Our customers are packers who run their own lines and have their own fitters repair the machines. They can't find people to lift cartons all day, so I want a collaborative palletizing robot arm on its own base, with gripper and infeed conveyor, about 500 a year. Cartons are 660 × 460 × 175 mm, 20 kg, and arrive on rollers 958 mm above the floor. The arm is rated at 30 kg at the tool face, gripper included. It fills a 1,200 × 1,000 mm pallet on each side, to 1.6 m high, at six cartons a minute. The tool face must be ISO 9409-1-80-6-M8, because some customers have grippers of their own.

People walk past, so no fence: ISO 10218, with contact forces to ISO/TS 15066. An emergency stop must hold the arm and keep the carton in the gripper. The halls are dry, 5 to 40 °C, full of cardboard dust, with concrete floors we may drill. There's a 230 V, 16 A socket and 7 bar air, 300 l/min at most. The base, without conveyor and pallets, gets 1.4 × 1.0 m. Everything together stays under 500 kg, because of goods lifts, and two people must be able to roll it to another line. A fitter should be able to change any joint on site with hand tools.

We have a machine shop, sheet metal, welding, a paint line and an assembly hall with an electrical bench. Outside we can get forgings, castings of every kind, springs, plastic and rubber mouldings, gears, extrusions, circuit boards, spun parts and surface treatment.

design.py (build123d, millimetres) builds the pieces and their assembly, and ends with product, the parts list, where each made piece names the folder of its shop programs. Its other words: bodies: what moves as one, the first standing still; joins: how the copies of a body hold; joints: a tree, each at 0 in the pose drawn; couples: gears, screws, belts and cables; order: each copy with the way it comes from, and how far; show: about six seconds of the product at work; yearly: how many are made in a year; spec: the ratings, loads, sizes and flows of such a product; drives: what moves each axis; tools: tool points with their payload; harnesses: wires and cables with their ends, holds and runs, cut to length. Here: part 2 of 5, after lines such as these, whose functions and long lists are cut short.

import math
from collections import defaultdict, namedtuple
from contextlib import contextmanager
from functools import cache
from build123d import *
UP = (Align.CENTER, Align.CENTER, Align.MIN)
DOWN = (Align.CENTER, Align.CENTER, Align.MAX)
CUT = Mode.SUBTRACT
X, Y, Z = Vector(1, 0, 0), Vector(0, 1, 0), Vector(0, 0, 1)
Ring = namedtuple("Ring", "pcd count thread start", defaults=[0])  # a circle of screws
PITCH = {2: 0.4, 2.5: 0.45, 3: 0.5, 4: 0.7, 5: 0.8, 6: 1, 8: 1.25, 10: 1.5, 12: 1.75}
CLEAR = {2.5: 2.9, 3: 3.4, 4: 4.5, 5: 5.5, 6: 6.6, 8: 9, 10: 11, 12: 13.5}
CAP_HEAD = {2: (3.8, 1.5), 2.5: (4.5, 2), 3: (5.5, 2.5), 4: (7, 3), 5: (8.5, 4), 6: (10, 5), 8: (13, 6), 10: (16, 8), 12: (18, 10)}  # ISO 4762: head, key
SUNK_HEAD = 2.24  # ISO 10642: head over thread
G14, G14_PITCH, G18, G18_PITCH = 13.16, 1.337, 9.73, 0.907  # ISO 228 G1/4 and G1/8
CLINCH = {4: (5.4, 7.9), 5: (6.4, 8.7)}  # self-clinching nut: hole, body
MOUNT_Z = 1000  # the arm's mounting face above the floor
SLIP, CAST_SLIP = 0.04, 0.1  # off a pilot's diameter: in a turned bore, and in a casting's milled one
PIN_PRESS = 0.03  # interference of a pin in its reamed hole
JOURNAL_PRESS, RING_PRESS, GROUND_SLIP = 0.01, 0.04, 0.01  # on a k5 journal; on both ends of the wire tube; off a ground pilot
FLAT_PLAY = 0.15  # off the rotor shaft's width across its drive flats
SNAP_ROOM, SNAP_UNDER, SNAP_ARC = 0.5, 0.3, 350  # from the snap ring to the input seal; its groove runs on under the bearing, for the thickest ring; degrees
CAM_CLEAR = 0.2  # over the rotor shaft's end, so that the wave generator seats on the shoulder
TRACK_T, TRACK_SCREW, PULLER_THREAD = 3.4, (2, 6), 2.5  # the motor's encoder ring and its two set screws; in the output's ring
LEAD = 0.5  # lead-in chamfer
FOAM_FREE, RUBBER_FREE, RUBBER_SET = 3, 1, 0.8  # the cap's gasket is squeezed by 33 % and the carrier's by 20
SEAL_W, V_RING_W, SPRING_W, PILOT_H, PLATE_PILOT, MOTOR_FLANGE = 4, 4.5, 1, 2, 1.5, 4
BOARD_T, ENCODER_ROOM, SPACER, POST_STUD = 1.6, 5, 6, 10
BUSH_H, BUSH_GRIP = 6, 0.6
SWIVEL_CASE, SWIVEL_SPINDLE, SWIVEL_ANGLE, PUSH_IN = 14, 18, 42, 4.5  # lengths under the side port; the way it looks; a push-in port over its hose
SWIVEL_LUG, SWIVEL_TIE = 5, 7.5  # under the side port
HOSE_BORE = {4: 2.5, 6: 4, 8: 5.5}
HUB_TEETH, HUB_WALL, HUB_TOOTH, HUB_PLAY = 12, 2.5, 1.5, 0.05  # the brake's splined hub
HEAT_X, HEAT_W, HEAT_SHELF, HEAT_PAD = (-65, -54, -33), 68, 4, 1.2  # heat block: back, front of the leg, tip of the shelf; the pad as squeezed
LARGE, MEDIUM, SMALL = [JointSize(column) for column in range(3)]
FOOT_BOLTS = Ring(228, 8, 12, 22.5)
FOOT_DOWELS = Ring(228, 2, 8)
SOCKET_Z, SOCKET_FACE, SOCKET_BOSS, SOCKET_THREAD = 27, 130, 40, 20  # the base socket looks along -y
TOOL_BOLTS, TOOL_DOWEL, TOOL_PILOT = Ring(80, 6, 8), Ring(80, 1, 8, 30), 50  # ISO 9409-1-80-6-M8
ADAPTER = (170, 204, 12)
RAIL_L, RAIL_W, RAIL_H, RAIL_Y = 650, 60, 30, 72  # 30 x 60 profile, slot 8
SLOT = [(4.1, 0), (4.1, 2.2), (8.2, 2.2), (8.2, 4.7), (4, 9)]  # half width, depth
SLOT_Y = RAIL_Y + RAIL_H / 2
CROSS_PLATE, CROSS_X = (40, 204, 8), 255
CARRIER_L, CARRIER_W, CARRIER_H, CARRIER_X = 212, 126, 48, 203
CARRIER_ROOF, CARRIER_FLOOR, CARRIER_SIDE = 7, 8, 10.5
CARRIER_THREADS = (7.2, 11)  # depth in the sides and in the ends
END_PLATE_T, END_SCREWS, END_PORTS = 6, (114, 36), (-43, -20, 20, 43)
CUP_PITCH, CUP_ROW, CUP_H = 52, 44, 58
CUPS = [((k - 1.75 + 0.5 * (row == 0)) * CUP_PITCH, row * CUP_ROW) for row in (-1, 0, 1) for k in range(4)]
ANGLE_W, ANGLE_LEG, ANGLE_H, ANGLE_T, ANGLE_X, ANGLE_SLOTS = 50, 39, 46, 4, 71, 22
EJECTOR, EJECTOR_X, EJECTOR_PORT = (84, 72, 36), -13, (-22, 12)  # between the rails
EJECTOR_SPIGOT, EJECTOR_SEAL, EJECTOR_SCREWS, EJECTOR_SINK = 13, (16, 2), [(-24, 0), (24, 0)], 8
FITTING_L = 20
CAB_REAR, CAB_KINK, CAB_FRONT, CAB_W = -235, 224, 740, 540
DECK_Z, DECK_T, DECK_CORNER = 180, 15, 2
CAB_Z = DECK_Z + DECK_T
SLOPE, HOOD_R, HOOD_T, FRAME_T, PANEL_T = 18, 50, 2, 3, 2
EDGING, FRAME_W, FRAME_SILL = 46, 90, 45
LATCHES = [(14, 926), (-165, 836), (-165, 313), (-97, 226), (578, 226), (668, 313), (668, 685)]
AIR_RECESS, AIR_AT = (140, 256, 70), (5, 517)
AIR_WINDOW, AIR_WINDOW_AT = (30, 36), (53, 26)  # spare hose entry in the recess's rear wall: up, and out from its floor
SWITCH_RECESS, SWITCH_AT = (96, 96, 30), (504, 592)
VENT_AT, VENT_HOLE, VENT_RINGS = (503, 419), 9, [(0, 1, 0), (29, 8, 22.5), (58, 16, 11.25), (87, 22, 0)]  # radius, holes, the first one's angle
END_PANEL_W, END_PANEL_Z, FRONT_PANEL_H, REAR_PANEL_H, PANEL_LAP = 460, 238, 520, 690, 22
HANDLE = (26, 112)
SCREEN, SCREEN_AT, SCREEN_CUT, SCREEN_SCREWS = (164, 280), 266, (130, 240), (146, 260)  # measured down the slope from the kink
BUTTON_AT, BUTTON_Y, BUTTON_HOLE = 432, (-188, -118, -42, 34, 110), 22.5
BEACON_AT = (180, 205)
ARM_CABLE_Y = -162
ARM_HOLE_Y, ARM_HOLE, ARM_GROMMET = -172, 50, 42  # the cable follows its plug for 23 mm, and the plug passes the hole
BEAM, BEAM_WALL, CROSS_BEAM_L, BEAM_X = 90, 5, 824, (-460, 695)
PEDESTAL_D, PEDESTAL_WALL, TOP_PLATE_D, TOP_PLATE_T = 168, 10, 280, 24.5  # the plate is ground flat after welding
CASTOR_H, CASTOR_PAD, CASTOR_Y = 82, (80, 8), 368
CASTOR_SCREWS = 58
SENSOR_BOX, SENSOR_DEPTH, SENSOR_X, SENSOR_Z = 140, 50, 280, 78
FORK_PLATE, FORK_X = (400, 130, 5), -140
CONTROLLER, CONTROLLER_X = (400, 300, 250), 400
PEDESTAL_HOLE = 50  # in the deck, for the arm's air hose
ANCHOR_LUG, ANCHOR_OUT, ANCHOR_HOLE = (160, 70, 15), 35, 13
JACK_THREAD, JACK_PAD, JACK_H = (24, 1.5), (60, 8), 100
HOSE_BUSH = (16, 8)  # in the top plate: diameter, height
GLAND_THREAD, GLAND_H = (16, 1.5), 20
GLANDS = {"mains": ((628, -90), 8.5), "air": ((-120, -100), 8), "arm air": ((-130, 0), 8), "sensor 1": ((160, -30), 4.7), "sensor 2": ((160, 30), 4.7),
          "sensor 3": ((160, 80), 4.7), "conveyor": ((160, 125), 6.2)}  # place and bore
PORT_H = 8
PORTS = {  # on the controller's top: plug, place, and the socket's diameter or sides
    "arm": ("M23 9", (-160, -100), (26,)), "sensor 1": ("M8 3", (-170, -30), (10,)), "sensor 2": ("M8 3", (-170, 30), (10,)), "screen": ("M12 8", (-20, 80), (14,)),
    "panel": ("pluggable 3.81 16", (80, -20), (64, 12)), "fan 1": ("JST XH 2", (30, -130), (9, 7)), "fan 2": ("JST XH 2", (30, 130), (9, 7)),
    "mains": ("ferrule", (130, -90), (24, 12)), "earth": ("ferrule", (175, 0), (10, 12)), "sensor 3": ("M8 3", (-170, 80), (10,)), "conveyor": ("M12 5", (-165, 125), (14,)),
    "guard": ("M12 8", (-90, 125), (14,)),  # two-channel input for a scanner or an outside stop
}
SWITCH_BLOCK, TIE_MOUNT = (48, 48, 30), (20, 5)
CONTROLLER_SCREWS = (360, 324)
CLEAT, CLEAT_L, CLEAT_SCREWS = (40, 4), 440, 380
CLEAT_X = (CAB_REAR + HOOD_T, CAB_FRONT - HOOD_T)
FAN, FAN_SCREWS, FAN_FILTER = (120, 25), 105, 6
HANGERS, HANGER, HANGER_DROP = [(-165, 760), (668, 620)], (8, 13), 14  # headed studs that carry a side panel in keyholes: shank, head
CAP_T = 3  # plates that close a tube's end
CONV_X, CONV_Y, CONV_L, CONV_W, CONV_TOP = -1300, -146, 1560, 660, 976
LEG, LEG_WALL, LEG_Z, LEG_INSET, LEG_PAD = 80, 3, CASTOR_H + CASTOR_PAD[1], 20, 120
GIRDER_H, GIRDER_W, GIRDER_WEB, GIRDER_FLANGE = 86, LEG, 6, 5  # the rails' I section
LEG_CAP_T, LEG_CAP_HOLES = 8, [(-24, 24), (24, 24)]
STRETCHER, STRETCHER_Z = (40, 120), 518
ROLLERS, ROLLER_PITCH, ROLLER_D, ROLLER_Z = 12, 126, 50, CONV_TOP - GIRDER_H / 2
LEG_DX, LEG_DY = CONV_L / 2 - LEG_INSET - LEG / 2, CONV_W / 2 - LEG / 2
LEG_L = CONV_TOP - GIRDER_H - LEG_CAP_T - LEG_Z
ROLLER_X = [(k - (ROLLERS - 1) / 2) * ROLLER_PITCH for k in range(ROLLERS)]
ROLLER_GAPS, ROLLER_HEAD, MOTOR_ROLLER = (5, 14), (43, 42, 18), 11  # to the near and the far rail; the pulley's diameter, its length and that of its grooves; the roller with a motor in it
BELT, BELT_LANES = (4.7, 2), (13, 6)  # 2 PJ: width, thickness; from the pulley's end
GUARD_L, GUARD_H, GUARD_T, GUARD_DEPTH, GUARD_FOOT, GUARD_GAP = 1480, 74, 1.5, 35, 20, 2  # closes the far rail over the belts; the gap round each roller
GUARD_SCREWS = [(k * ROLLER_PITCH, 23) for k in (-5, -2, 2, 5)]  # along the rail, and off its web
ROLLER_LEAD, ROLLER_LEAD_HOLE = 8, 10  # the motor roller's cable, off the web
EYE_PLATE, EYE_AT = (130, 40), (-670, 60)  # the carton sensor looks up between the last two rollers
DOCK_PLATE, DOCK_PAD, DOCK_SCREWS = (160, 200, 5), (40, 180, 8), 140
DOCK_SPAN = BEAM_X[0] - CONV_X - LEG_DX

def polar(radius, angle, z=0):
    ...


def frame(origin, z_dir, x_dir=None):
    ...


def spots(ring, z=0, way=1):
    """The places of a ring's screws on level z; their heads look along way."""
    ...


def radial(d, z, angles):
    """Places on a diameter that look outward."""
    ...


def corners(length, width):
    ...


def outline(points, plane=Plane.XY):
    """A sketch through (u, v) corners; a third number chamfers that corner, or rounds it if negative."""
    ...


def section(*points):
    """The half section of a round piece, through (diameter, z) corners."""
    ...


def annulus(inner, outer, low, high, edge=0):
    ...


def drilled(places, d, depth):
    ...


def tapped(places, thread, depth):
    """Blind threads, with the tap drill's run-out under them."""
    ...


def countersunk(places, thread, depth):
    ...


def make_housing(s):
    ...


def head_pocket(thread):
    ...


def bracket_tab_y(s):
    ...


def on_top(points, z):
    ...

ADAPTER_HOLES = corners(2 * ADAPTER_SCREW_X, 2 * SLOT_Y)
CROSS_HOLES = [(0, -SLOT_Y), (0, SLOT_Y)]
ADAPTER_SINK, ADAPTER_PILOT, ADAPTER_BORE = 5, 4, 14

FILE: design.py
ADAPTER_PILOT_D = TOOL_PILOT - 0.1  # its play takes up the 0.04 by which the dowel's distance from it strays


def make_adapter_plate():
    length, width, t = ADAPTER
    with BuildPart() as plate:
        with BuildSketch():
            RectangleRounded(length, width, 6)
        extrude(amount=-t)
        revolve(section((0, 0), (ADAPTER_PILOT_D, 0), (ADAPTER_PILOT_D, ADAPTER_PILOT, LEAD), (0, ADAPTER_PILOT)), Axis.Z)
        drilled(spots(TOOL_BOLTS), CLEAR[8], t)
        drilled(spots(TOOL_BOLTS, -t, -1), 14, ADAPTER_SINK)
        drilled(spots(TOOL_DOWEL), TOOL_DOWEL.thread - PIN_PRESS, t)
        drilled([Pos(0, 0, ADAPTER_PILOT)], ADAPTER_BORE, t + ADAPTER_PILOT)
        drilled(on_top(ADAPTER_HOLES, 0), CLEAR[6], t)
    return plate.part


def make_plate(length, width, t, corner, holes=(), d=0):
    with BuildPart() as plate:
        with BuildSketch():
            RectangleRounded(length, width, corner)
        extrude(amount=t)
        if holes:
            drilled(on_top(holes, t), d, t)
    return plate.part


def make_cross_plate():
    return make_plate(*CROSS_PLATE, 5, CROSS_HOLES, CLEAR[6])


def make_rail():
    half = RAIL_H / 2
    slot = outline([(w, -d) for w, d in SLOT] + [(-w, -d) for w, d in reversed(SLOT)])
    with BuildPart() as rail:
        with BuildSketch(Plane.YZ):
            RectangleRounded(RAIL_W, RAIL_H, 2)
            with Locations(*[Pos(x, y) * Rot(0, 0, 0 if y > 0 else 180) for x, y in corners(RAIL_H, RAIL_H)], *[Pos(side * RAIL_H, 0) * Rot(0, 0, -side * 90) for side in (-1, 1)]):
                add(slot, mode=CUT)
            with GridLocations(RAIL_H, 0, 2, 1):
                Circle(3.4, mode=CUT)
            add(outline([(4.6, half - 2.2), (-4.6, half - 2.2), (-4.6, 9), (-9, 4.5), (-9, -4.5), (-4.6, -9), (-4.6, 2.2 - half), (4.6, 2.2 - half), (4.6, -9), (9, -4.5), (9, 4.5), (4.6, 9)]), mode=CUT)
        extrude(amount=RAIL_L / 2, both=True)
    return rail.part


ANGLE_SCREW_Z = 9
EJECTOR_SEAT = Pos(EJECTOR_X, 0, CARRIER_H / 2)
CARRIER_GROOVE = (-4, 8, 4)  # along each side: height of its middle, width, depth


def carrier_side_spots():
    return [frame((x + dx, side * CARRIER_W / 2, ANGLE_SCREW_Z), Y * side) for side in (-1, 1) for x, dx in corners(2 * ANGLE_X, ANGLE_SLOTS)]


def carrier_end_spots():
    return [frame((side * CARRIER_L / 2, y, z), X * side) for side in (-1, 1) for y, z in corners(*END_SCREWS)]


def chamber():
    """The vacuum chamber's section."""
    with BuildSketch() as room:
        with Locations((0, (CARRIER_FLOOR - CARRIER_ROOF) / 2)):
            RectangleRounded(CARRIER_W - 2 * CARRIER_SIDE, CARRIER_H - CARRIER_FLOOR - CARRIER_ROOF, 2)
    return room.sketch


def make_cup_carrier():
    with BuildPart() as carrier:
        with BuildSketch(Plane.YZ):
            RectangleRounded(CARRIER_W, CARRIER_H, 2)
            add(chamber(), mode=CUT)
            with Locations(*[(side * CARRIER_W / 2, CARRIER_GROOVE[0]) for side in (-1, 1)]):
                RectangleRounded(2 * CARRIER_GROOVE[2], CARRIER_GROOVE[1], 1, mode=CUT)
        extrude(amount=CARRIER_L / 2, both=True)
        drilled([frame((x, y, -CARRIER_H / 2), -Z) for x, y in CUPS], G14, CARRIER_FLOOR + 4)
        drilled([EJECTOR_SEAT], EJECTOR_SPIGOT, CARRIER_ROOF)
        drilled([EJECTOR_SEAT * Pos(*at) for at in EJECTOR_SCREWS], 5, CARRIER_ROOF)
        tapped(carrier_side_spots(), 4, CARRIER_THREADS[0])
        tapped(carrier_end_spots(), 4, CARRIER_THREADS[1])
    return carrier.part


def make_inner_end_plate():
    return make_plate(CARRIER_W, CARRIER_H, END_PLATE_T, 2, corners(*END_SCREWS), CLEAR[4])


def make_port_end_plate():
    with BuildPart() as plate:
        add(make_inner_end_plate())
        drilled(on_top([(y, 0) for y in END_PORTS], END_PLATE_T), 8, END_PLATE_T)
    return plate.part


def make_carrier_gasket():
    with BuildPart() as gasket:
        add(make_plate(CARRIER_W, CARRIER_H, RUBBER_FREE, 2, corners(*END_SCREWS), CLEAR[4]))
        extrude(chamber(), RUBBER_FREE, mode=CUT)
    return gasket.part


# ================================================================ cabinet, chassis and conveyor
def cabinet_corners(inset, sill):
    """The cabinet's side outline, moved in by inset, from the rear foot over the top to the front foot."""
    top, kink, front = MOUNT_Z - inset, CAB_KINK - inset * math.tan(math.radians(SLOPE / 2)), CAB_FRONT - inset
    return [(CAB_REAR + inset, CAB_Z + sill), (CAB_REAR + inset, top), (kink, top), (front, top - (front - kink) * math.tan(math.radians(SLOPE))), (front, CAB_Z + sill)]


def cabinet_side(inset, sill, radius, plane=Plane.XY):
    first, *bends, last = cabinet_corners(inset, sill)
    return outline([last, *[(*p, -radius) for p in reversed(bends)], first], plane)


SLOPE_FRAME = Pos(CAB_KINK, 0, MOUNT_Z) * Rot(0, SLOPE, 0)
END_FACES = [(frame((CAB_FRONT, 0, END_PANEL_Z + FRONT_PANEL_H / 2), X, Y), FRONT_PANEL_H), (frame((CAB_REAR, 0, END_PANEL_Z + REAR_PANEL_H / 2), -X, -Y), REAR_PANEL_H)]
FRONT_HANDLE, REAR_HANDLE = Pos(188, 0), Pos(0, 240) * Rot(0, 0, 90)


def end_panel_holes(height):
    return [*corners(END_PANEL_W - PANEL_LAP, height - PANEL_LAP)]


def make_hood():
    with BuildPart() as hood:
        extrude(cabinet_side(0, 0, HOOD_R, Plane.XZ), CAB_W / 2 - FRAME_T, both=True)
        extrude(cabinet_side(HOOD_T, 0, HOOD_R - HOOD_T, Plane.XZ), CAB_W / 2, both=True, mode=CUT)
        drilled([Pos(0, 0, MOUNT_Z)], TOP_PLATE_D + 2, HOOD_T)
        drilled([Pos(0, ARM_HOLE_Y, MOUNT_Z)], ARM_HOLE, HOOD_T)
        drilled([Pos(*BEACON_AT, MOUNT_Z), *[SLOPE_FRAME * Pos(BUTTON_AT, y) for y in BUTTON_Y]], BUTTON_HOLE, HOOD_T)
        with Locations(SLOPE_FRAME * Pos(SCREEN_AT, 0)):
            Box(*SCREEN_CUT, 3 * HOOD_T, mode=CUT)
        drilled([SLOPE_FRAME * Pos(SCREEN_AT + x, y) for x, y in corners(*SCREEN_SCREWS)], CLEAR[4], HOOD_T)
        for face, height in END_FACES:
            with Locations(face):
                Box(END_PANEL_W - 2 * PANEL_LAP, height - 2 * PANEL_LAP, 3 * HOOD_T, mode=CUT)
            drilled([face * Pos(x, y) for x, y in end_panel_holes(height)], CLINCH[4][0], HOOD_T)
    return hood.part


def make_side_frame():
    with BuildPart() as side:
        extrude(cabinet_side(0, 0, HOOD_R), FRAME_T)
        extrude(cabinet_side(FRAME_W, FRAME_SILL, 20), FRAME_T, mode=CUT)
        drilled(on_top(LATCHES, FRAME_T), CLINCH[5][0], FRAME_T)
        with BuildSketch():
            with Locations(*[(x, z + HANGER_DROP / 2) for x, z in HANGERS]):
                SlotOverall(HANGER_DROP + HANGER[0], CLEAR[HANGER[0]], rotation=90)
            with Locations(*[(x, z + HANGER_DROP) for x, z in HANGERS]):
                Circle(HANGER[1] / 2 + 1)
        extrude(amount=FRAME_T, mode=CUT)
    return side.part


TRAY_T = 1.5


def make_vent_panel():
    with BuildPart() as panel:
        with BuildSketch():
            add(cabinet_side(EDGING, 2, 22))
            with Locations(VENT_AT):
                for ring in VENT_RINGS:
                    with PolarLocations(*ring):
                        Circle(VENT_HOLE / 2, mode=CUT)
            with Locations(*LATCHES):
                Circle(CLEAR[5] / 2, mode=CUT)
        extrude(amount=PANEL_T)
    return panel.part


def make_service_panel():
    with BuildPart() as panel:
        add(make_vent_panel())
        for (width, height, _), at in ((AIR_RECESS, AIR_AT), (SWITCH_RECESS, SWITCH_AT)):
            with Locations(at):
                Box(width, height, PANEL_T, align=UP, mode=CUT)
    return panel.part


def make_end_panel(height, handle):
    with BuildPart() as panel:
        add(make_plate(END_PANEL_W, height, PANEL_T, 4, end_panel_holes(height), CLEAR[4]))
        with Locations(handle):
            Box(*HANDLE, PANEL_T, align=UP, mode=CUT)
    return panel.part


AIR_HOLES = [((-20, 66), 4.5), ((20, 66), 4.5), ((-52, 66), 14), ((52, 66), 14)]
SWITCH_HOLES = [((0, 0), BUTTON_HOLE)]
FAN_HOLES = corners(FAN_SCREWS, FAN_SCREWS)
PLENUM_HOLES = [((0, 0), FAN[0] - 4), *[(at, CLINCH[4][0]) for at in FAN_HOLES]]


def recess_window(size):
    return frame((-size[0] / 2, *AIR_WINDOW_AT), X, Y)


def make_recess(size, holes, window=None):
    """A folded tray; z = 0 is its floor's inner face."""
    (width, height, depth), t = size, TRAY_T
    with BuildPart() as tray:
        for span, other, plane in ((width / 2, height / 2, Plane.XZ), (height / 2, width / 2, Plane.YZ)):
            fold = outline([(-span - t, depth), (-span - t, -t, -2 * t), (span + t, -t, -2 * t), (span + t, depth), (span, depth), (span, 0, -t), (-span, 0, -t), (-span, depth)], plane)
            extrude(fold, other - t - 0.5, both=True)
        for at, d in holes:
            drilled([Pos(*at)], d, t)
        if window:
            with Locations(recess_window(size)):
                Box(*window, t, align=DOWN, mode=CUT)
    return tray.part


def make_cleat():
    """Angle that holds the hood down on the deck"""
    leg, t = CLEAT
    with BuildPart() as cleat:
        extrude(outline([(0, 0), (leg, 0), (leg, t), (t, t), (t, leg), (0, leg)], Plane.XZ), CLEAT_L / 2, both=True)
        drilled(on_top(CLEAT_HOLES, t), CLEAR[8], t)
    return cleat.part


CLEAT_HOLES = [(24, side * CLEAT_SCREWS / 2) for side in (-1, 1)]
DECK_CLEAT_HOLES = [(x + way * dx, y) for x, way in zip(CLEAT_X, (1, -1)) for dx, y in CLEAT_HOLES]
DECK_CONTROLLER_HOLES = [(CONTROLLER_X + x, y) for x, y in corners(*CONTROLLER_SCREWS)]
BONDS = {  # each sheet's earth stud, and its wire's screw on the deck
    "Hood": (frame((CAB_FRONT - HOOD_T, 238, 400), -X, Z), (655, 215)),
    "Service panel": (frame((600, -CAB_W / 2, 285), Y, Z), (440, -215)),
    "Vent panel": (frame((600, CAB_W / 2, 285), -Y, Z), (440, 215)),
    "Front panel": (frame((CAB_FRONT, 140, 400), -X, Z), (655, 150)),
    "Rear panel": (frame((CAB_REAR, 120, 400), X, Z), (-130, 130)),
}
EARTH_STUDS = [(665, 10), (665, 80), *[at for _, at in BONDS.values()]]  # the cord's and the controller's come first
TOOTHED, TOOTHED_T, LUG_T, STUD_FLANGE = {6: (6.4, 11), 8: (8.4, 15)}, 0.8, 1, 1  # DIN 6797 A
LUG_Z = CAB_Z + TOOTHED_T
DOCK_HOLES = [(0, side * DOCK_SCREWS / 2) for side in (-1, 1)]


def make_deck():
    with BuildPart() as deck:
        with BuildSketch():
            with Locations(((CAB_REAR + CAB_FRONT) / 2, 0)):
                RectangleRounded(CAB_FRONT - CAB_REAR, CAB_W, DECK_CORNER)
            Circle(PEDESTAL_HOLE / 2, mode=CUT)
        extrude(amount=DECK_T)
        drilled(on_top([*DECK_CLEAT_HOLES, *DECK_CONTROLLER_HOLES, *EARTH_STUDS], DECK_T), 8, DECK_T)
        drilled(on_top([at for at, _ in GLANDS.values()], DECK_T), GLAND_THREAD[0], DECK_T)
    return deck.part


PEDESTAL_L = MOUNT_Z - TOP_PLATE_T - CAB_Z


def make_pedestal():
    with BuildPart() as column:
        revolve(annulus(PEDESTAL_D - 2 * PEDESTAL_WALL, PEDESTAL_D, 0, PEDESTAL_L), Axis.Z)
    return column.part


def make_top_plate():
    with BuildPart() as plate:
        Cylinder(TOP_PLATE_D / 2, TOP_PLATE_T, align=DOWN)
        drilled(spots(FOOT_BOLTS), FOOT_BOLTS.thread, TOP_PLATE_T)
        drilled(spots(FOOT_DOWELS), FOOT_DOWELS.thread - PIN_PRESS, TOP_PLATE_T)
        drilled([Pos()], HOSE_BUSH[0], TOP_PLATE_T)
    return plate.part


def make_box_tube(width, height, wall, length):
    """A length of hollow section along x."""
    with BuildPart() as tube:
        with BuildSketch(Plane.YZ):
            RectangleRounded(width, height, 2 * wall)
            RectangleRounded(width - 2 * wall, height - 2 * wall, wall, mode=CUT)
        extrude(amount=length / 2, both=True)
    return tube.part


BOX_TUBES = {
    "Cross beam": (BEAM, BEAM, BEAM_WALL, CROSS_BEAM_L),
    "Side beam": (BEAM, BEAM, BEAM_WALL, BEAM_X[1] - BEAM_X[0] - BEAM),
    "Conveyor leg": (LEG, LEG, LEG_WALL, LEG_L),
    "Conveyor tie": (LEG, LEG, LEG_WALL, 2 * LEG_DY - LEG),
    "Conveyor sill": (LEG, LEG, LEG_WALL, 2 * LEG_DX - LEG),
    "Conveyor stretcher": (*STRETCHER, LEG_WALL, 2 * LEG_DX - LEG),
}
JACK_X = BEAM + ANCHOR_OUT - ANCHOR_LUG[0] / 2
FLAT_PLATES = {  # length, width, thickness, corner radius, holes, their diameter
    "Beam cap": (BEAM, BEAM, CAP_T, 2 * BEAM_WALL),
    "Dock cap": (BEAM, BEAM, CAP_T, 2 * BEAM_WALL, corners(46, 46), 8),
    "Leg cap": (LEG, LEG, LEG_CAP_T, 2 * LEG_WALL, LEG_CAP_HOLES, 8),
    "Castor pad": (CASTOR_PAD[0], *CASTOR_PAD, 2 * LEG_WALL, corners(CASTOR_SCREWS, CASTOR_SCREWS), 6),
    "Leg pad": (LEG_PAD, LEG_PAD, CASTOR_PAD[1], 2 * LEG_WALL, corners(CASTOR_SCREWS, CASTOR_SCREWS), 6),
    "Fork plate": (*FORK_PLATE, 5),
    "Sensor plate": (SENSOR_BOX, SENSOR_BOX, CAP_T, 8, [(0, 0)], 18.5),
    "Anchor lug": (*ANCHOR_LUG, 8, [(JACK_X, 0)], JACK_THREAD[0]),
    "Eye plate": (*EYE_PLATE, CAP_T, 5, [((EYE_PLATE[1] - EYE_PLATE[0]) / 2, 0)], 18.5),
    "Dock pad": (*DOCK_PAD, 5, DOCK_HOLES, 6),
    "Dock plate": (*DOCK_PLATE, 5, corners(DOCK_SPAN, DOCK_SCREWS), 7),
}
BOX_TUBES["Sensor box"] = (SENSOR_BOX, SENSOR_BOX, 4, SENSOR_DEPTH)


GIRDER_FLOOR = GIRDER_FLANGE - GIRDER_H / 2  # the lower flange's top
GIRDER_FEET = [(side * LEG_DX + x, y) for side in (-1, 1) for x, y in LEG_CAP_HOLES]
GUARD_HOLES = [(x, -GIRDER_WEB / 2 - off) for x, off in GUARD_SCREWS]
LEAD_HOLE = (ROLLER_X[MOTOR_ROLLER - 1], -GIRDER_WEB / 2 - ROLLER_LEAD)
GIRDER_HOLES = [(GIRDER_FEET, CLEAR[8]), (GUARD_HOLES, CLEAR[4]), ([LEAD_HOLE], ROLLER_LEAD_HOLE)]  # in the lower flange; both rails are drilled alike


def axle_spots():
    return [frame((x, GIRDER_WEB / 2, 0), Y) for x in ROLLER_X]


def make_conveyor_rail():
    """An I section along x, about the middle of its web; the rollers lie toward -y."""
    with BuildPart() as rail:
        with BuildSketch(Plane.YZ):
            RectangleRounded(GIRDER_W, GIRDER_H, 1)
            with GridLocations(GIRDER_W + GIRDER_WEB, 0, 2, 1):
                RectangleRounded(GIRDER_W, GIRDER_H - 2 * GIRDER_FLANGE, 1.5, mode=CUT)
        extrude(amount=CONV_L / 2, both=True)
        countersunk(axle_spots(), 8, GIRDER_WEB)
        for points, d in GIRDER_HOLES:
            drilled(on_top(points, GIRDER_FLOOR), d, GIRDER_FLANGE)
    return rail.part


GUARD_Y, GUARD_RELIEF = -GIRDER_WEB / 2 - GUARD_DEPTH, 2 * GUARD_T + 0.5


def make_belt_guard():
    """In the far rail's frame: a wall that the rollers pass through, with a foot on the lower flange and both ends folded to the web."""
    t, y, z, x, web = GUARD_T, GUARD_Y, GIRDER_FLOOR, GUARD_L / 2, -GIRDER_WEB / 2 - GUARD_GAP
    with BuildPart() as guard:
        wall = outline([(-x, web), (-x, y, -2 * t), (x, y, -2 * t), (x, web), (x - t, web), (x - t, y + t, -t), (t - x, y + t, -t), (t - x, web)], Plane.XY.offset(z + GUARD_RELIEF))
        extrude(wall, GUARD_H - GUARD_RELIEF, dir=Z)
        foot = outline([(y, z + GUARD_H), (y, z, -2 * t), (y + GUARD_FOOT, z), (y + GUARD_FOOT, z + t), (y + t, z + t, -t), (y + t, z + GUARD_H)], Plane.YZ)
        extrude(foot, x - GUARD_RELIEF, both=True)
        drilled([frame((at, y, 0), -Y) for at in ROLLER_X], ROLLER_D + 2 * GUARD_GAP, t)
        drilled(on_top(GUARD_HOLES, z + t), CLINCH[4][0], t)
    return guard.part


# ================================================================ bought parts
def hex_socket(z, key, depth):
    with BuildSketch(Plane.XY.offset(z)) as socket:
        RegularPolygon(key / 2, 6, major_radius=False)
    extrude(socket.sketch, -depth, mode=CUT)


def hexagon(key, z=0):
    with BuildSketch(Plane.XY.offset(z)) as flats:
        RegularPolygon(key / 2, 6, major_radius=False)
    return flats.sketch


def make_screw(kind, d, length):
    head, key = CAP_HEAD[d]
    shank = [(0, -length), (d, -length, d / 10)]
    with BuildPart() as screw:
        if kind == "ISO4762":
            revolve(section(*shank, (d, 0), (head, 0), (head, d, d / 10), (0, d)), Axis.Z)
            hex_socket(d, key, d / 2)
        elif kind == "ISO10642":
            revolve(section(*shank, (d, (1 - SUNK_HEAD) * d / 2), (SUNK_HEAD * d, 0), (0, 0)), Axis.Z)
            hex_socket(0, 0.65 * d, 0.4 * d)
        elif kind == "ISO7380":
            revolve(section(*shank, (d, 0), (1.9 * d, 0), (1.9 * d, 0.55 * d, -0.5 * d), (0, 0.55 * d)), Axis.Z)
            hex_socket(0.55 * d, 0.62 * d, 0.35 * d)
        else:
            revolve(section(*shank, (d, 0), (0, 0)), Axis.Z)
            hex_socket(0, d / 2, d / 3)
    return screw.part


def make_pin(d, length):
    with BuildPart() as pin:
        revolve(section((0, 0), (d, 0, 0.3), (d, length, 0.3), (0, length)), Axis.Z)
    return pin.part


def make_pull_dowel(d, length):
    with BuildPart() as dowel:
        add(make_pin(d, length))
        drilled([Pos(0, 0, length)], d / 2 + 0.5, d)
    return dowel.part


def make_ring(inner, outer, width, edge=0):
    with BuildPart() as ring:
        revolve(annulus(inner, outer, 0, width, edge), Axis.Z)
    return ring.part


def make_snap_ring(groove, thickness, height):
    with BuildPart() as ring:
        revolve(annulus(groove, groove + 2 * height, 0, thickness), Axis.Z, SNAP_ARC)
    return ring.part


def make_o_ring(bore, cord):
    with BuildPart() as ring:
        Torus((bore + cord) / 2, cord / 2)
    return ring.part


def make_lip_seal(shaft, outer, width):
    with BuildPart() as seal:
        revolve(section((shaft + 1, 0), (outer, 0, 0.3), (outer, width), (outer - 2, width), (outer - 2, 1.2), (shaft + 3, 1.2), (shaft + 2.5, width - 0.5), (shaft, width - 0.5), (shaft, width - 1.5)), Axis.Z)
    return seal.part


def make_standoff(thread, length, stud):
    with BuildPart() as post:
        extrude(hexagon(thread + 2.5), length)
        Cylinder(thread / 2, stud, align=DOWN)
        drilled([Pos(0, 0, length)], thread, min(length - 1, 7))
    return post.part


def flatted_bore(s, low, high):
    """The bore that goes over the rotor shaft's flats."""
    with BuildSketch(Plane.XY.offset(low)) as bore:
        Circle(s.nose / 2 + 0.025)
        Rectangle(2 * s.nose, s.flats + FLAT_PLAY, mode=Mode.INTERSECT)
    extrude(bore.sketch, high - low, mode=CUT)


def make_flexspline(s):
    d, (boss, t) = s.cup[0], s.boss
    with BuildPart() as cup:
        revolve(section((s.cup_pilot, s.z_cup, 0.3), (d, s.z_cup, -2), (d, s.z_motor - PILOT_H - 1), (d - 2, s.z_motor - PILOT_H - 1), (d - 2, s.z_cup + 1, -1), (boss, s.z_cup + 1), (boss, s.z_cup + t), (s.cup_pilot, s.z_cup + t)), Axis.Z)
        drilled(spots(s.cup_ring, s.z_cup + t), CLEAR[s.cup_ring.thread], t)
    return cup.part


def make_circular_spline(s):
    teeth = s.cup[0] + 0.4
    with BuildPart() as ring:
        revolve(section((teeth, s.z_spline - PILOT_H), (s.pilot - SLIP, s.z_spline - PILOT_H, 0.3), (s.pilot - SLIP, s.z_spline), (s.spline[0], s.z_spline), (s.spline[0], s.z_motor),
                        (s.pilot, s.z_motor), (s.pilot, s.z_motor - PILOT_H - 0.3), (teeth, s.z_motor - PILOT_H - 0.3)), Axis.Z)
        drilled(spots(s.spline_ring, s.z_motor), CLEAR[s.spline_ring.thread], s.spline[1])
    return ring.part


def make_wave_generator(s):
    outer, high, hub = s.cup[0] - 2.4, s.z_motor - PILOT_H - 1, s.z_hub - 1
    with BuildPart() as cam:
        revolve(section((s.shaft_bore, s.z_cam), (s.nose + 12, s.z_cam), (s.nose + 12, s.z_spline), (outer, s.z_spline, 0.5), (outer, high, 0.5), (s.ball[1] + 8, high), (s.ball[1] + 8, hub), (s.shaft_bore, hub)), Axis.Z)
        revolve(annulus(0.8 * outer, 0.94 * outer, s.z_spline, s.z_spline + 2), Axis.Z, mode=CUT)  # between the thin bearing's rings
        flatted_bore(s, s.z_nose - CAM_CLEAR, hub)
    return cam.part


def make_stator(s):
    outer, bore, stack = s.stator
    with BuildPart() as stator:
        revolve(annulus(bore, outer, 0, stack), Axis.Z)
        with PolarLocations(bore / 2, 18):  # slot openings
            Box(3, 2, stack, align=UP, mode=CUT)
        revolve(annulus(bore + 4, outer - 5, -s.winding, stack + s.winding, 1), Axis.Z)
    return stator.part


def brake_disc_d(s):
    return s.brake_ring.pcd - 2 * s.brake_ring.thread - 2


def make_brake(s):
    d, height = s.brake
    with BuildPart() as brake:
        revolve(annulus(s.nose + 2 * (HUB_WALL + HUB_TOOTH) + 1, d, 0, height, 0.3), Axis.Z)
        revolve(annulus(s.nose, brake_disc_d(s) + 1, 1.5, 4.7), Axis.Z, mode=CUT)
        revolve(annulus(d - 1.5, d, 1.5, 4.7), Axis.Z, mode=CUT)
        drilled(spots(s.brake_ring, height), CLEAR[s.brake_ring.thread], height)
    return brake.part


def hub_spline(s, play=0):
    root = s.nose / 2 + HUB_WALL + play
    with BuildSketch() as spline:
        Circle(root)
        with PolarLocations(root, HUB_TEETH):
            Rectangle(2 * HUB_TOOTH, s.nose / 8 + play)
    return spline.sketch

def make_brake_hub(s):
    with BuildPart() as hub:
        extrude(hub_spline(s), s.z_track - s.z_tail)
        flatted_bore(s, 0, s.z_track - s.z_tail)
    return hub.part


def make_brake_disc(s):
    """A splined steel core, lined on both faces."""
    with BuildPart() as disc:
        Cylinder(brake_disc_d(s) / 2, 3, align=UP)
        extrude(hub_spline(s, HUB_PLAY), 3, mode=CUT)
    return disc.part


def track_screw_spots(d):
    return radial(d, TRACK_T / 2, (90, 270))


def make_motor_track(s):
    """Slides over the shaft's flats down to the brake hub; a set screw bears on each flat."""
    with BuildPart() as ring:
        revolve(section((0, 0), (s.encoder_d, 0, 0.2), (s.encoder_d, TRACK_T, 0.2), (0, TRACK_T)), Axis.Z)
        flatted_bore(s, 0, TRACK_T)
        drilled(track_screw_spots(s.encoder_d), TRACK_SCREW[0], (s.encoder_d - s.flats) / 2)
    return ring.part


def reader_collar_d(s):
    return s.tube_ball[1] + 3


def puller_spots(s):
    return spots(Ring((s.tube_ball[0] + reader_collar_d(s)) / 2 + 2, 2, PULLER_THREAD), s.z_tube_end - s.z_reader)


def make_output_track(s):
    """z = 0 is the reader's underside. Its hub stops on the inner ring of the tube's bearing, which sets the gap to the read head."""
    bore, stop, top, clear, face = s.tube_ball[0] - RING_PRESS, s.z_steady + s.tube_ball[2] - s.z_reader, s.z_tube_end - s.z_reader, reader_collar_d(s) + 1, BOARD_T + 1
    with BuildPart() as ring:
        revolve(section((bore, stop, 0.2), (bore + 2.5, stop), (bore + 2.5, stop + 0.5), (clear, stop + 0.5), (clear, face), (s.encoder_d, face), (s.encoder_d, face + 2), (clear + 4, face + 2), (clear + 4, top), (bore, top)), Axis.Z)
        drilled(puller_spots(s), PULLER_THREAD, top - stop)
    return ring.part


READER_SOCKET = (11.5, 4.5, 4.2)


def reader_mouth(s):
    return Vector(0, 2 - s.motor_d / 2, -READER_SOCKET[2] / 2)


def make_encoder_reader(s):
    with BuildPart() as reader:
        with BuildSketch():
            Circle(s.posts.pcd / 2 + 3.5)
            Rectangle(s.motor_d - 4, s.motor_d - 4, mode=Mode.INTERSECT)
            Circle(s.tube_ball[1] / 2, mode=CUT)
            if s.cooled:
                with Locations((HEAT_X[1] + 1, 0)):
                    Rectangle(s.motor_d, HEAT_W + 2, align=(Align.MAX, Align.CENTER), mode=CUT)
        extrude(amount=BOARD_T)
        revolve(annulus(s.tube_ball[1], reader_collar_d(s), s.z_steady - s.z_reader, s.z_steady - s.z_reader + s.tube_ball[2]), Axis.Z)
        drilled(spots(s.posts, BOARD_T), s.post_thread + 0.2, BOARD_T)
        with Locations((s.encoder_d / 2 - 3, 0, BOARD_T / 2)):  # a read head on each face
            Box(5, 7, BOARD_T + 1.2)
        with Locations(reader_mouth(s)):
            Box(*READER_SOCKET, align=(Align.CENTER, Align.MIN, Align.CENTER))
    return reader.part


def make_grommet(hole, bore, panel, wires_of=None):
    """wires_of: the joint size whose wires pass beside the middle bore."""
    barb = hole + (3 if hole > 15 else 1.4)  # the lip that is pushed through
    with BuildPart() as grommet:
        revolve(section((bore, -1.5), (hole + 3, -1.5, 0.7), (hole + 3, 0), (hole, 0), (hole, panel), (barb, panel), (barb, panel + 1.5, 0.7), (bore, panel + 1.5)), Axis.Z)
        if wires_of:
            drilled([Pos(-wires_of.beside, 0, panel + 1.5)], wires_of.bundle, panel + 3)
    return grommet.part


def make_cable_bush(s):
    with BuildPart() as bush:
        revolve(annulus(s.hose[1], s.tube_ball[0] + BUSH_GRIP, 0, BUSH_H, 0.4), Axis.Z)
        drilled([Pos(-s.beside, 0, BUSH_H)], s.bundle, BUSH_H)
    return bush.part


def make_v_ring(shaft):
    """Stretched 3 % on its shaft; the lip bears on the face at z = 0."""
    return make_round_part((0.97 * shaft, -V_RING_W), (shaft + 6, -V_RING_W), (shaft + 6, -2.5), (shaft + 2.5, -2.5), (shaft + 6, -0.2), (shaft + 5, 0.2), (0.97 * shaft, -2.5))


def swivel_port(s):
    return frame(polar(s.port_reach, SWIVEL_ANGLE), polar(1, SWIVEL_ANGLE))


def swivel_lug(s):
    return frame((0, bracket_tab_y(s), -SWIVEL_LUG), -Y, X)


def make_swivel_case(s):
    """Rotary elbow; z = 0 is the level of its side port."""
    port, neck = s.hose[0] + PUSH_IN, s.hose[1] + 0.1
    with BuildPart() as case:
        revolve(section((0, -SWIVEL_CASE), (s.swivel_d, -SWIVEL_CASE), (s.swivel_d, port / 2 + 0.5, 0.4), (0, port / 2 + 0.5)), Axis.Z)
        with Locations(swivel_port(s)):
            Cylinder(port / 2, s.port_reach, align=DOWN)
        with Locations(swivel_lug(s)):
            Box(8, 8, 4, align=DOWN)
        drilled([swivel_lug(s)], 3, 4.5)
        revolve(section((0, -SWIVEL_CASE), (neck, -SWIVEL_CASE), (neck, 1 - SWIVEL_CASE), (neck + 4, 1 - SWIVEL_CASE), (neck + 4, 7 - SWIVEL_CASE), (0, 7 - SWIVEL_CASE)), Axis.Z, mode=CUT)
    return case.part


def make_swivel_spindle(s):
    d, bore, collar, low = s.hose[1], HOSE_BORE[s.hose[1]] - 0.5, 1.05 - SWIVEL_CASE, -SWIVEL_CASE - SWIVEL_SPINDLE
    return make_round_part((bore, low), (d, low, 0.3), (d, collar), (d + 4, collar), (d + 4, collar + 5.9), (bore, collar + 5.9))


def make_fitting(ports):
    """G1/8 push-in fitting: straight, or a Y with two ports."""
    with BuildPart() as fitting:
        Cylinder(G18 / 2, 6, align=DOWN)
        extrude(hexagon(13), 6)
        with Locations((0, 0, 5)), GridLocations(11, 0, ports, 1):
            Cylinder((6 + PUSH_IN) / 2, FITTING_L - 5, align=UP)
    return fitting.part


def make_clinch_nut(thread):
    hole, body = CLINCH[thread]
    return make_round_part((thread, -0.9), (hole, -0.9), (hole, 0), (body, 0), (body, 2), (thread, 2))


def make_belt():
    (width, t), d = BELT, ROLLER_HEAD[0]
    with BuildPart() as belt:
        with BuildSketch(Plane.XZ):
            SlotCenterToCenter(ROLLER_PITCH, d + 2 * t)
            SlotCenterToCenter(ROLLER_PITCH, d, mode=CUT)
        extrude(amount=width / 2, both=True)
    return belt.part


def make_bearing_ring(bore, outer, width, part):
    seat, land = (bore, (bore + outer) / 2 - 0.2) if part == "inner" else (outer, (bore + outer) / 2 + 0.2)
    middle, bead, edge = width / 2, (outer - bore) / 12, 0.3
    return make_round_part((seat, 0, edge), (land, 0, edge), (land, middle - bead), (land + 2 * bead, middle), (land, middle + bead), (land, width, edge), (seat, width, edge))


def make_round_part(*points):
    with BuildPart() as part:
        revolve(section(*points), Axis.Z)
    return part.part


def make_panel_nut(thread, key, height):
    with BuildPart() as nut:
        extrude(hexagon(key), height)
        Hole(thread / 2)
    return nut.part


def make_socket(thread, reach, key, d, height):
    """A round connector's panel socket; its thread points to -z."""
    with BuildPart() as socket:
        extrude(hexagon(key), 3)
        Cylinder(d / 2, height, align=UP)
        Cylinder(thread / 2, reach, align=DOWN)
    return socket.part


def make_arm_plug():
    """Angled M23 plug; the cable leaves along -y."""
    with BuildPart() as plug:
        revolve(section((23, 4), (28, 4, 1), (28, 18, 1), (25, 18), (25, 44, -6), (0, 44), (0, 14), (23, 14)), Axis.Z)
        with Locations(frame((0, 0, -ARM_CABLE_Y - SOCKET_FACE), -Y)):
            Cylinder(10, 20, align=UP)
    return plug.part


def make_cup_stem():
    with BuildPart() as stem:
        extrude(hexagon(17), -6)
        Cylinder(G14 / 2, 8, align=UP)
        Cylinder(6, 18, align=DOWN)
        Hole(3)
    return stem.part


def make_bellows_cup():
    folds = [(21, -6), (21, -19), (48, -27), (28, -34), (48, -42), (28, -49), (50, -CUP_H)]
    with BuildPart() as cup:
        revolve(section(*folds[:2], *[(*p, 1) if p[0] > 40 else p for p in folds[2:-1]], folds[-1], *[(d - 5, z) for d, z in reversed(folds[2:])], (12, -19), (12, -6)), Axis.Z)
    return cup.part


def make_corner_bracket():
    """Die-cast bracket; its corner lies along x, with one leg along +y and the other along -z."""
    with BuildPart() as bracket:
        extrude(outline([(0, 0), (0, -ANGLE_H), (ANGLE_T, -ANGLE_H), (ANGLE_LEG, -ANGLE_T), (ANGLE_LEG, 0)], Plane.YZ), ANGLE_W / 2, both=True)
        with Locations((0, ANGLE_T, -ANGLE_T)):
            Box(ANGLE_W - 5, ANGLE_LEG, ANGLE_H, align=(Align.CENTER, Align.MIN, Align.MAX), mode=CUT)
        drilled([Pos(0, SLOT_Y - CARRIER_W / 2)], CLEAR[6], ANGLE_T)
        with BuildSketch(Plane.XZ):
            with Locations(*[(side * ANGLE_SLOTS / 2, -ANGLE_H / 2 - 1) for side in (-1, 1)]):
                SlotOverall(26, CLEAR[4], rotation=90)
        extrude(amount=-ANGLE_T, mode=CUT)
    return bracket.part


def make_slot_nut(thread):
    with BuildPart() as nut:
        Box(16, 12.5, 4, align=DOWN)
        Box(16, 7.8, 1.8, align=UP)
        Hole(thread / 2)
    return nut.part


EJECTOR_INLET = frame((-EJECTOR[0] / 2, *EJECTOR_PORT), -X, Y)


def make_ejector():
    with BuildPart() as unit:
        Box(*EJECTOR, align=UP)
        chamfer(unit.edges().filter_by(Axis.X), 2)
        Cylinder(EJECTOR_SPIGOT / 2 - 0.1, CARRIER_ROOF, align=DOWN)
        bore, cord = EJECTOR_SEAL
        revolve(annulus(bore, bore + 2.7 * cord, 0, 0.8 * cord), Axis.Z, mode=CUT)
        drilled(on_top(EJECTOR_SCREWS, EJECTOR[2]), CLEAR[5], EJECTOR[2])
        drilled(on_top(EJECTOR_SCREWS, EJECTOR[2]), head_pocket(5), EJECTOR_SINK)
        with Locations(frame((EJECTOR[0] / 2, 0, 14), X)):  # silencer
            Cylinder(9, 14, align=UP)
        drilled([frame((0, 0, -CARRIER_ROOF), -Z)], 9, 20)
        drilled([EJECTOR_INLET], G18, 8)
    return unit.part


def make_rail_box(length, width, height):
    """A unit that stands on a rail by two feet."""
    with BuildPart() as unit:
        Box(length, width, height, align=UP)
        fillet(unit.edges().filter_by(Axis.Z), 2)
        Box(length + 20, 12, 4, align=UP)
        drilled(on_top([(side * (length / 2 + 5.5), 0) for side in (-1, 1)], 4), CLEAR[4], 4)
    return unit.part


def make_castor():
    """Levelling castor, wound down on its pad; z = 0 is the top of its plate."""
    wheel = frame((-22, 0, 27 - CASTOR_H), Y)
    with BuildPart() as castor:
        add(Pos(0, 0, -5) * make_plate(73, 73, 5, 6, corners(CASTOR_SCREWS, CASTOR_SCREWS), CLEAR[6]))
        Cylinder(28, 16, align=DOWN)
        extrude(outline([(-34, -16, -8), (-34, -62, -8), (40, -62, -6), (40, -16, -14)], Plane.XZ), 20, both=True)
        with Locations(wheel):
            Cylinder(25, 26)
            Cylinder(6, 46)
        with Locations((22, 0, -CASTOR_H)):
            Cylinder(19, 9, align=UP)
            Cylinder(7, 22, align=UP)
        with Locations((22, 0, -46)):  # thumb wheel
            Cylinder(24, 9)
    return castor.part


def make_controller():
    length, width, _ = CONTROLLER
    with BuildPart() as box:
        Box(*CONTROLLER, align=UP)
        fillet(box.edges().filter_by(Axis.Z), 8)
        add(make_plate(length, width + 48, 3, 8, corners(*CONTROLLER_SCREWS), CLEAR[8]))
        add(Pos(-CONTROLLER_X, 0, -CAB_Z) * CONTROLLER_TIE * make_tie_mount())  # grips the mains wires
        for _, at, size in PORTS.values():
            with Locations((*at, CONTROLLER[2])):
                Box(*size, PORT_H, align=UP) if len(size) == 2 else Cylinder(size[0] / 2, PORT_H, align=UP)
    return box.part


def make_gland(bore):
    with BuildPart() as gland:
        revolve(section((0, -8), (GLAND_THREAD[0], -8), (GLAND_THREAD[0], 0), (18, 0), (18, GLAND_H, -4), (0, GLAND_H)), Axis.Z)
        for z, height in ((0, 4), (8, 7)):
            extrude(hexagon(20, z), height)
        drilled([Pos(0, 0, GLAND_H)], bore, GLAND_H + 8)
    return gland.part


def make_tie_mount():
    side, height = TIE_MOUNT
    with BuildPart() as mount:
        add(make_plate(side, side, 1.5, 2))
        Box(8, 9, height, align=UP)
        with Locations((0, 0, 1.5)):
            Box(8, 5, 2, align=UP, mode=CUT)
    return mount.part


def make_screen():
    with BuildPart() as screen:
        add(make_plate(*SCREEN, 8, 5))
        Box(SCREEN_CUT[0] - 2, SCREEN_CUT[1] - 2, 30, align=DOWN)
        with Locations((0, 0, 8)):
            Box(SCREEN[0] - 10, SCREEN[1] - 10, 1, align=DOWN, mode=CUT)
        with GridLocations(0, SCREEN[1] + 24, 1, 2):  # side grips
            Box(90, 24, 8, align=UP)
        drilled([frame((x, y, 0), -Z) for x, y in corners(*SCREEN_SCREWS)], 4, 6.5)
    return screen.part


def make_fan():
    side, depth = FAN
    with BuildPart() as fan:
        add(make_plate(side, side, depth, 6, FAN_HOLES, 4.4))
        revolve(annulus(50, side - 4, 0, depth), Axis.Z, mode=CUT)
        with PolarLocations(41, 7):
            with Locations(Pos(0, 0, depth / 2) * Rot(50, 0, 0)):
                Box(35, 26, 1.5)
    return fan.part


def make_fan_filter():
    with BuildPart() as grille:
        add(make_plate(FAN[0], FAN[0], FAN_FILTER, 6, FAN_HOLES, 4.4))
        Cylinder(FAN[0] / 2 - 2, FAN_FILTER, align=UP, mode=CUT)
        for d in range(20, FAN[0] - 10, 16):
            revolve(annulus(d - 3, d, FAN_FILTER - 2, FAN_FILTER), Axis.Z)
        with Locations((0, 0, FAN_FILTER)), PolarLocations(0, 2, angular_range=180):
            Box(FAN[0] - 2, 3, 2, align=DOWN)
    return grille.part


def make_anchor_jack():
    """Hollow levelling screw; the floor anchor goes down through it."""
    with BuildPart() as jack:
        revolve(section((0, 0), (JACK_PAD[0], 0), (*JACK_PAD, 3), (JACK_THREAD[0], JACK_PAD[1]), (JACK_THREAD[0], JACK_H, 1), (0, JACK_H)), Axis.Z)
        extrude(hexagon(30, JACK_PAD[1]), 12)
        drilled([Pos(0, 0, JACK_H)], ANCHOR_HOLE, JACK_H)
    return jack.part


def make_isolator_plate():
    with BuildPart() as plate:
        add(make_plate(72, 72, 4, 4))
        Cylinder(11, 50, align=DOWN)
    return plate.part


def make_isolator_knob():
    with BuildPart() as knob:
        revolve(section((0, 4), (58, 4), (56, 14, -3), (0, 14)), Axis.Z)
        add(Pos(0, 0, 14) * make_plate(54, 13, 14, 5))
    return knob.part


def make_air_unit():
    """Filter-regulator and mist filter; z = 0 is its back, y is up."""
    with BuildPart() as unit:
        with Locations((0, 0, 0)):
            Box(84, 34, 46, align=UP)
        for x, length in ((-20, 100), (22, 70)):
            bowl = frame((x, 0, 27), Y)
            revolve(bowl * section((0, -length - 10), (8, -length - 10), (8, -length), (34, -length, -10), (34, 18), (26, 18), (24, 44, -3), (0, 44)), bowl.z_axis)
        revolve(Pos(-20, 0) * section((0, 46), (32, 46), (32, 58, -2), (0, 58)), Axis((-20, 0, 0), Z))  # gauge
        with Locations(frame((0, 0, 14), X)):
            Cylinder(7, 118)
        with GridLocations(104, 0, 2, 1):  # elbows, back through the recess
            with Locations((0, 0, 14)):
                Cylinder(6, 22, align=DOWN)
        drilled([frame((x, 0, 0), -Z) for x in (-20, 20)], 4, 8)
    return unit.part


def make_panel_screw():
    """Its low, bevelled head gives fingers no grip: it takes a key."""
    with BuildPart() as screw:
        add(make_plate(10, 24, 3, 3))
        chamfer(screw.edges().group_by(Axis.Z)[-1], 2)
        Cylinder(2.5, 8, align=DOWN)
        hex_socket(3, 4, 2.5)
    return screw.part


def make_window_plug():
    width, height = AIR_WINDOW
    with BuildPart() as plug:
        add(make_plate(width + 4, height + 4, 1.5, 2))
        Box(width - 0.4, height - 0.4, 6, align=DOWN)
        for side in (-1, 1):  # barbs, with their lead-in
            extrude(outline([(side * (width / 2 - 0.5), -TRAY_T), (side * (width / 2 + 0.4), -TRAY_T), (side * (width / 2 - 0.5), -TRAY_T - 4)], Plane.XZ), 6, both=True)
        Box(width - 3, height - 3, 6, align=DOWN, mode=CUT)
    return plug.part


def make_pull():
    width, height = HANDLE
    with BuildPart() as pull:
        add(make_plate(width + 8, height + 8, 2, 3))
        Box(width - 0.4, height - 0.4, 16, align=DOWN)
        for side in (-1, 1):  # barbs, with their lead-in
            extrude(outline([(side * (width / 2 - 0.5), -PANEL_T), (side * (width / 2 + 0.5), -PANEL_T), (side * (width / 2 - 0.5), -PANEL_T - 4)], Plane.XZ), 10, both=True)
        with Locations((0, 0, 2)):
            Box(width - 3, height - 3, 16.5, align=DOWN, mode=CUT)
    return pull.part


def make_block(length, width, height):
    with BuildPart() as block:
        Box(length, width, height, align=UP)
    return block.part


# ================================================================ the list of pieces, their places and their order
PIECES, MAKERS, PLACES, BODIES = {}, {}, defaultdict(list), defaultdict(list, ground=[])
JOINS, ORDER, HINGES, COUPLES, DRIVES = [], [], [], [], []
BENCH = [ORDER]
WHITE, DARK, SILVER, STEEL, BLACK = "#eeeeee paint", "#333436 paint", "aluminium", "bright steel", "#17181a plastic"
ALU, CAST, S235, DC01 = "aluminium 6061-T6", "aluminium A356", "mild steel S235", "steel DC01"


def made(name, material, finish, maker, *sizes, folder=None, **words):
    PIECES[name] = {"folder": folder or name.lower().replace(" ", "_"), "material": material, "finish": finish, **words}
    MAKERS[name] = (maker, sizes)
    return name


def bought(name, sold_as, maker, *sizes, **words):
    PIECES[name] = {"bought": sold_as, **words}
    MAKERS[name] = (maker, sizes)
    return name


def thread(place, d, length, male=False, pitch=None):
    """A bought part's thread, from a place along its -z."""
    return {"male": male, "d": d, "pitch": pitch or PITCH[d], "from": xyz(place.position), "to": xyz((place * Pos(0, 0, -length)).position)}


def xyz(vector):
    return [round(v, 5) for v in vector]


def along(place, way=Z):
    return (place * Pos(way)).position - place.position


def copy_of(name, place, body):
    PLACES[name].append(place)
    BODIES[body].append(f"{name}-{len(PLACES[name])}")
    return BODIES[body][-1]


def step(copies, way=None, travel=0, **words):
    BENCH[-1].append({"put": list(copies), **({"from": xyz(way), "travel": travel} if travel else {}), **words})
    return copies


def put(name, place, body, travel=0, way=Z, **words):
    """One copy, which comes from its own +z, or from its -z if travel is negative."""
    return step([copy_of(name, place, body)], along(place, way) * math.copysign(1, travel), abs(travel), **words)[0]


def put_all(name, places, body, travel, way=Z):
    """Copies that come the same way go in at one step."""
    steps, copies = defaultdict(list), [copy_of(name, place, body) for place in places]
    for copy, place in zip(copies, places):
        steps[tuple(xyz(along(place, way)))].append(copy)
    for direction, together in steps.items():
        step(together, direction, travel)
    return copies


def screws(kind, d, length, places, body, finish=None):
    """In arm and gripper they are class 12.9, and go in with threadlocker, which also seals their holes."""
    title = {"ISO4762": "Cap screw", "ISO10642": "Countersunk screw", "ISO7380": "Button screw", "ISO4026": "Port plug"}[kind]
    name = bought(f"{title} M{d}x{length}", f"{kind} M{d}x{length}", make_screw, kind, d, length, **({"finish": finish} if finish else {}))
    return put_all(name, places, body, length + 1)


def pins(d, length, places, body, tight_in, **words):
    for pin in put_all(bought(f"Pin {d}x{length}", f"ISO2338 {d}x{length}", make_pin, d, length, **words), places, body, length + 1):
        join(pin, tight_in, "press")


def join(copy, other, how):
    JOINS.append([copy, other, how])
    return copy


@contextmanager
def aside(name, way=None, travel=0, **words):
    """What is put inside this block is built on the bench, and then goes in as one."""
    BENCH.append([])
    yield
    ORDER.append({"group": name, "steps": BENCH.pop()})
    step(["@" + name], way, travel, **words)


def bearing(name, sold_as, sizes, grams, place, inner_body, outer_body, travel):
    rings = [copy_of(bought(f"{name} {part} ring", sold_as, make_bearing_ring, *sizes, part, material="bearing steel", finish=STEEL, grams=grams / 2), place, body)
             for part, body in (("inner", inner_body), ("outer", outer_body))]
    return step(rings, along(place) * math.copysign(1, travel), abs(travel))


# ---------------------------------------------------------------- what is bought for a drive
Rating = namedtuple("Rating", "ratio rated peak speed watts torque amps passes brake ball to_order grams")  # N m and degrees a second at the joint; the motor's own; amps that its board passes on
# Rated torque is the motor's, times the ratio, times 0.8; peak is the gear's repeated peak. Stretched level, with the gripper and 30 kg more,
# J2 holds 1,030 N m, J3 455 and J4 80; with the rated 30 kg in all, J2 holds 850. The rated torques lie under the gears' limits for mean torque (1,090, 580, 140).
# A motor gives its rated torque up to its rated power (96, 90 and 159 degrees a second), and that power from there to the top speed.
# Its amps are rms in each of three phases; the peaks take 63, 31 and 13 A for a second.
RATINGS = {
    LARGE: Rating(160, 1050, 1500, 120, 2200, 8.2, 44, 30, 10, "6809", "bore, rim and holes", dict(cup=480, spline=1350, cam=1070, roller=1560, steady=15, stator=1600, rotor=1150, ball=40, snap=3.8, brake=580, disc=70, hub=57)),
    MEDIUM: Rating(160, 460, 840, 120, 900, 3.6, 17, 8, 5, "6808", "the wave generator's bore", dict(cup=220, spline=740, cam=630, roller=350, steady=7, stator=760, rotor=400, ball=34, snap=3.4, brake=330, disc=45, hub=45)),
    SMALL: Rating(120, 115, 200, 180, 400, 1.2, 7.5, 6, 1.5, "6705", "bore, rim and holes", dict(cup=80, spline=160, cam=130, roller=150, steady=4, stator=290, rotor=110, ball=8, snap=1.1, brake=120, disc=13, hub=26)),
}
LIMB = {LARGE: "Shoulder", MEDIUM: "Elbow", SMALL: "Wrist"}
Drive = namedtuple("Drive", "size at out flange stator brake reader board bracket bush swivel spindle")


def housing(s, place, body):
    return put(made(f"{LIMB[s]} housing", CAST, WHITE, make_housing, s), place, body)
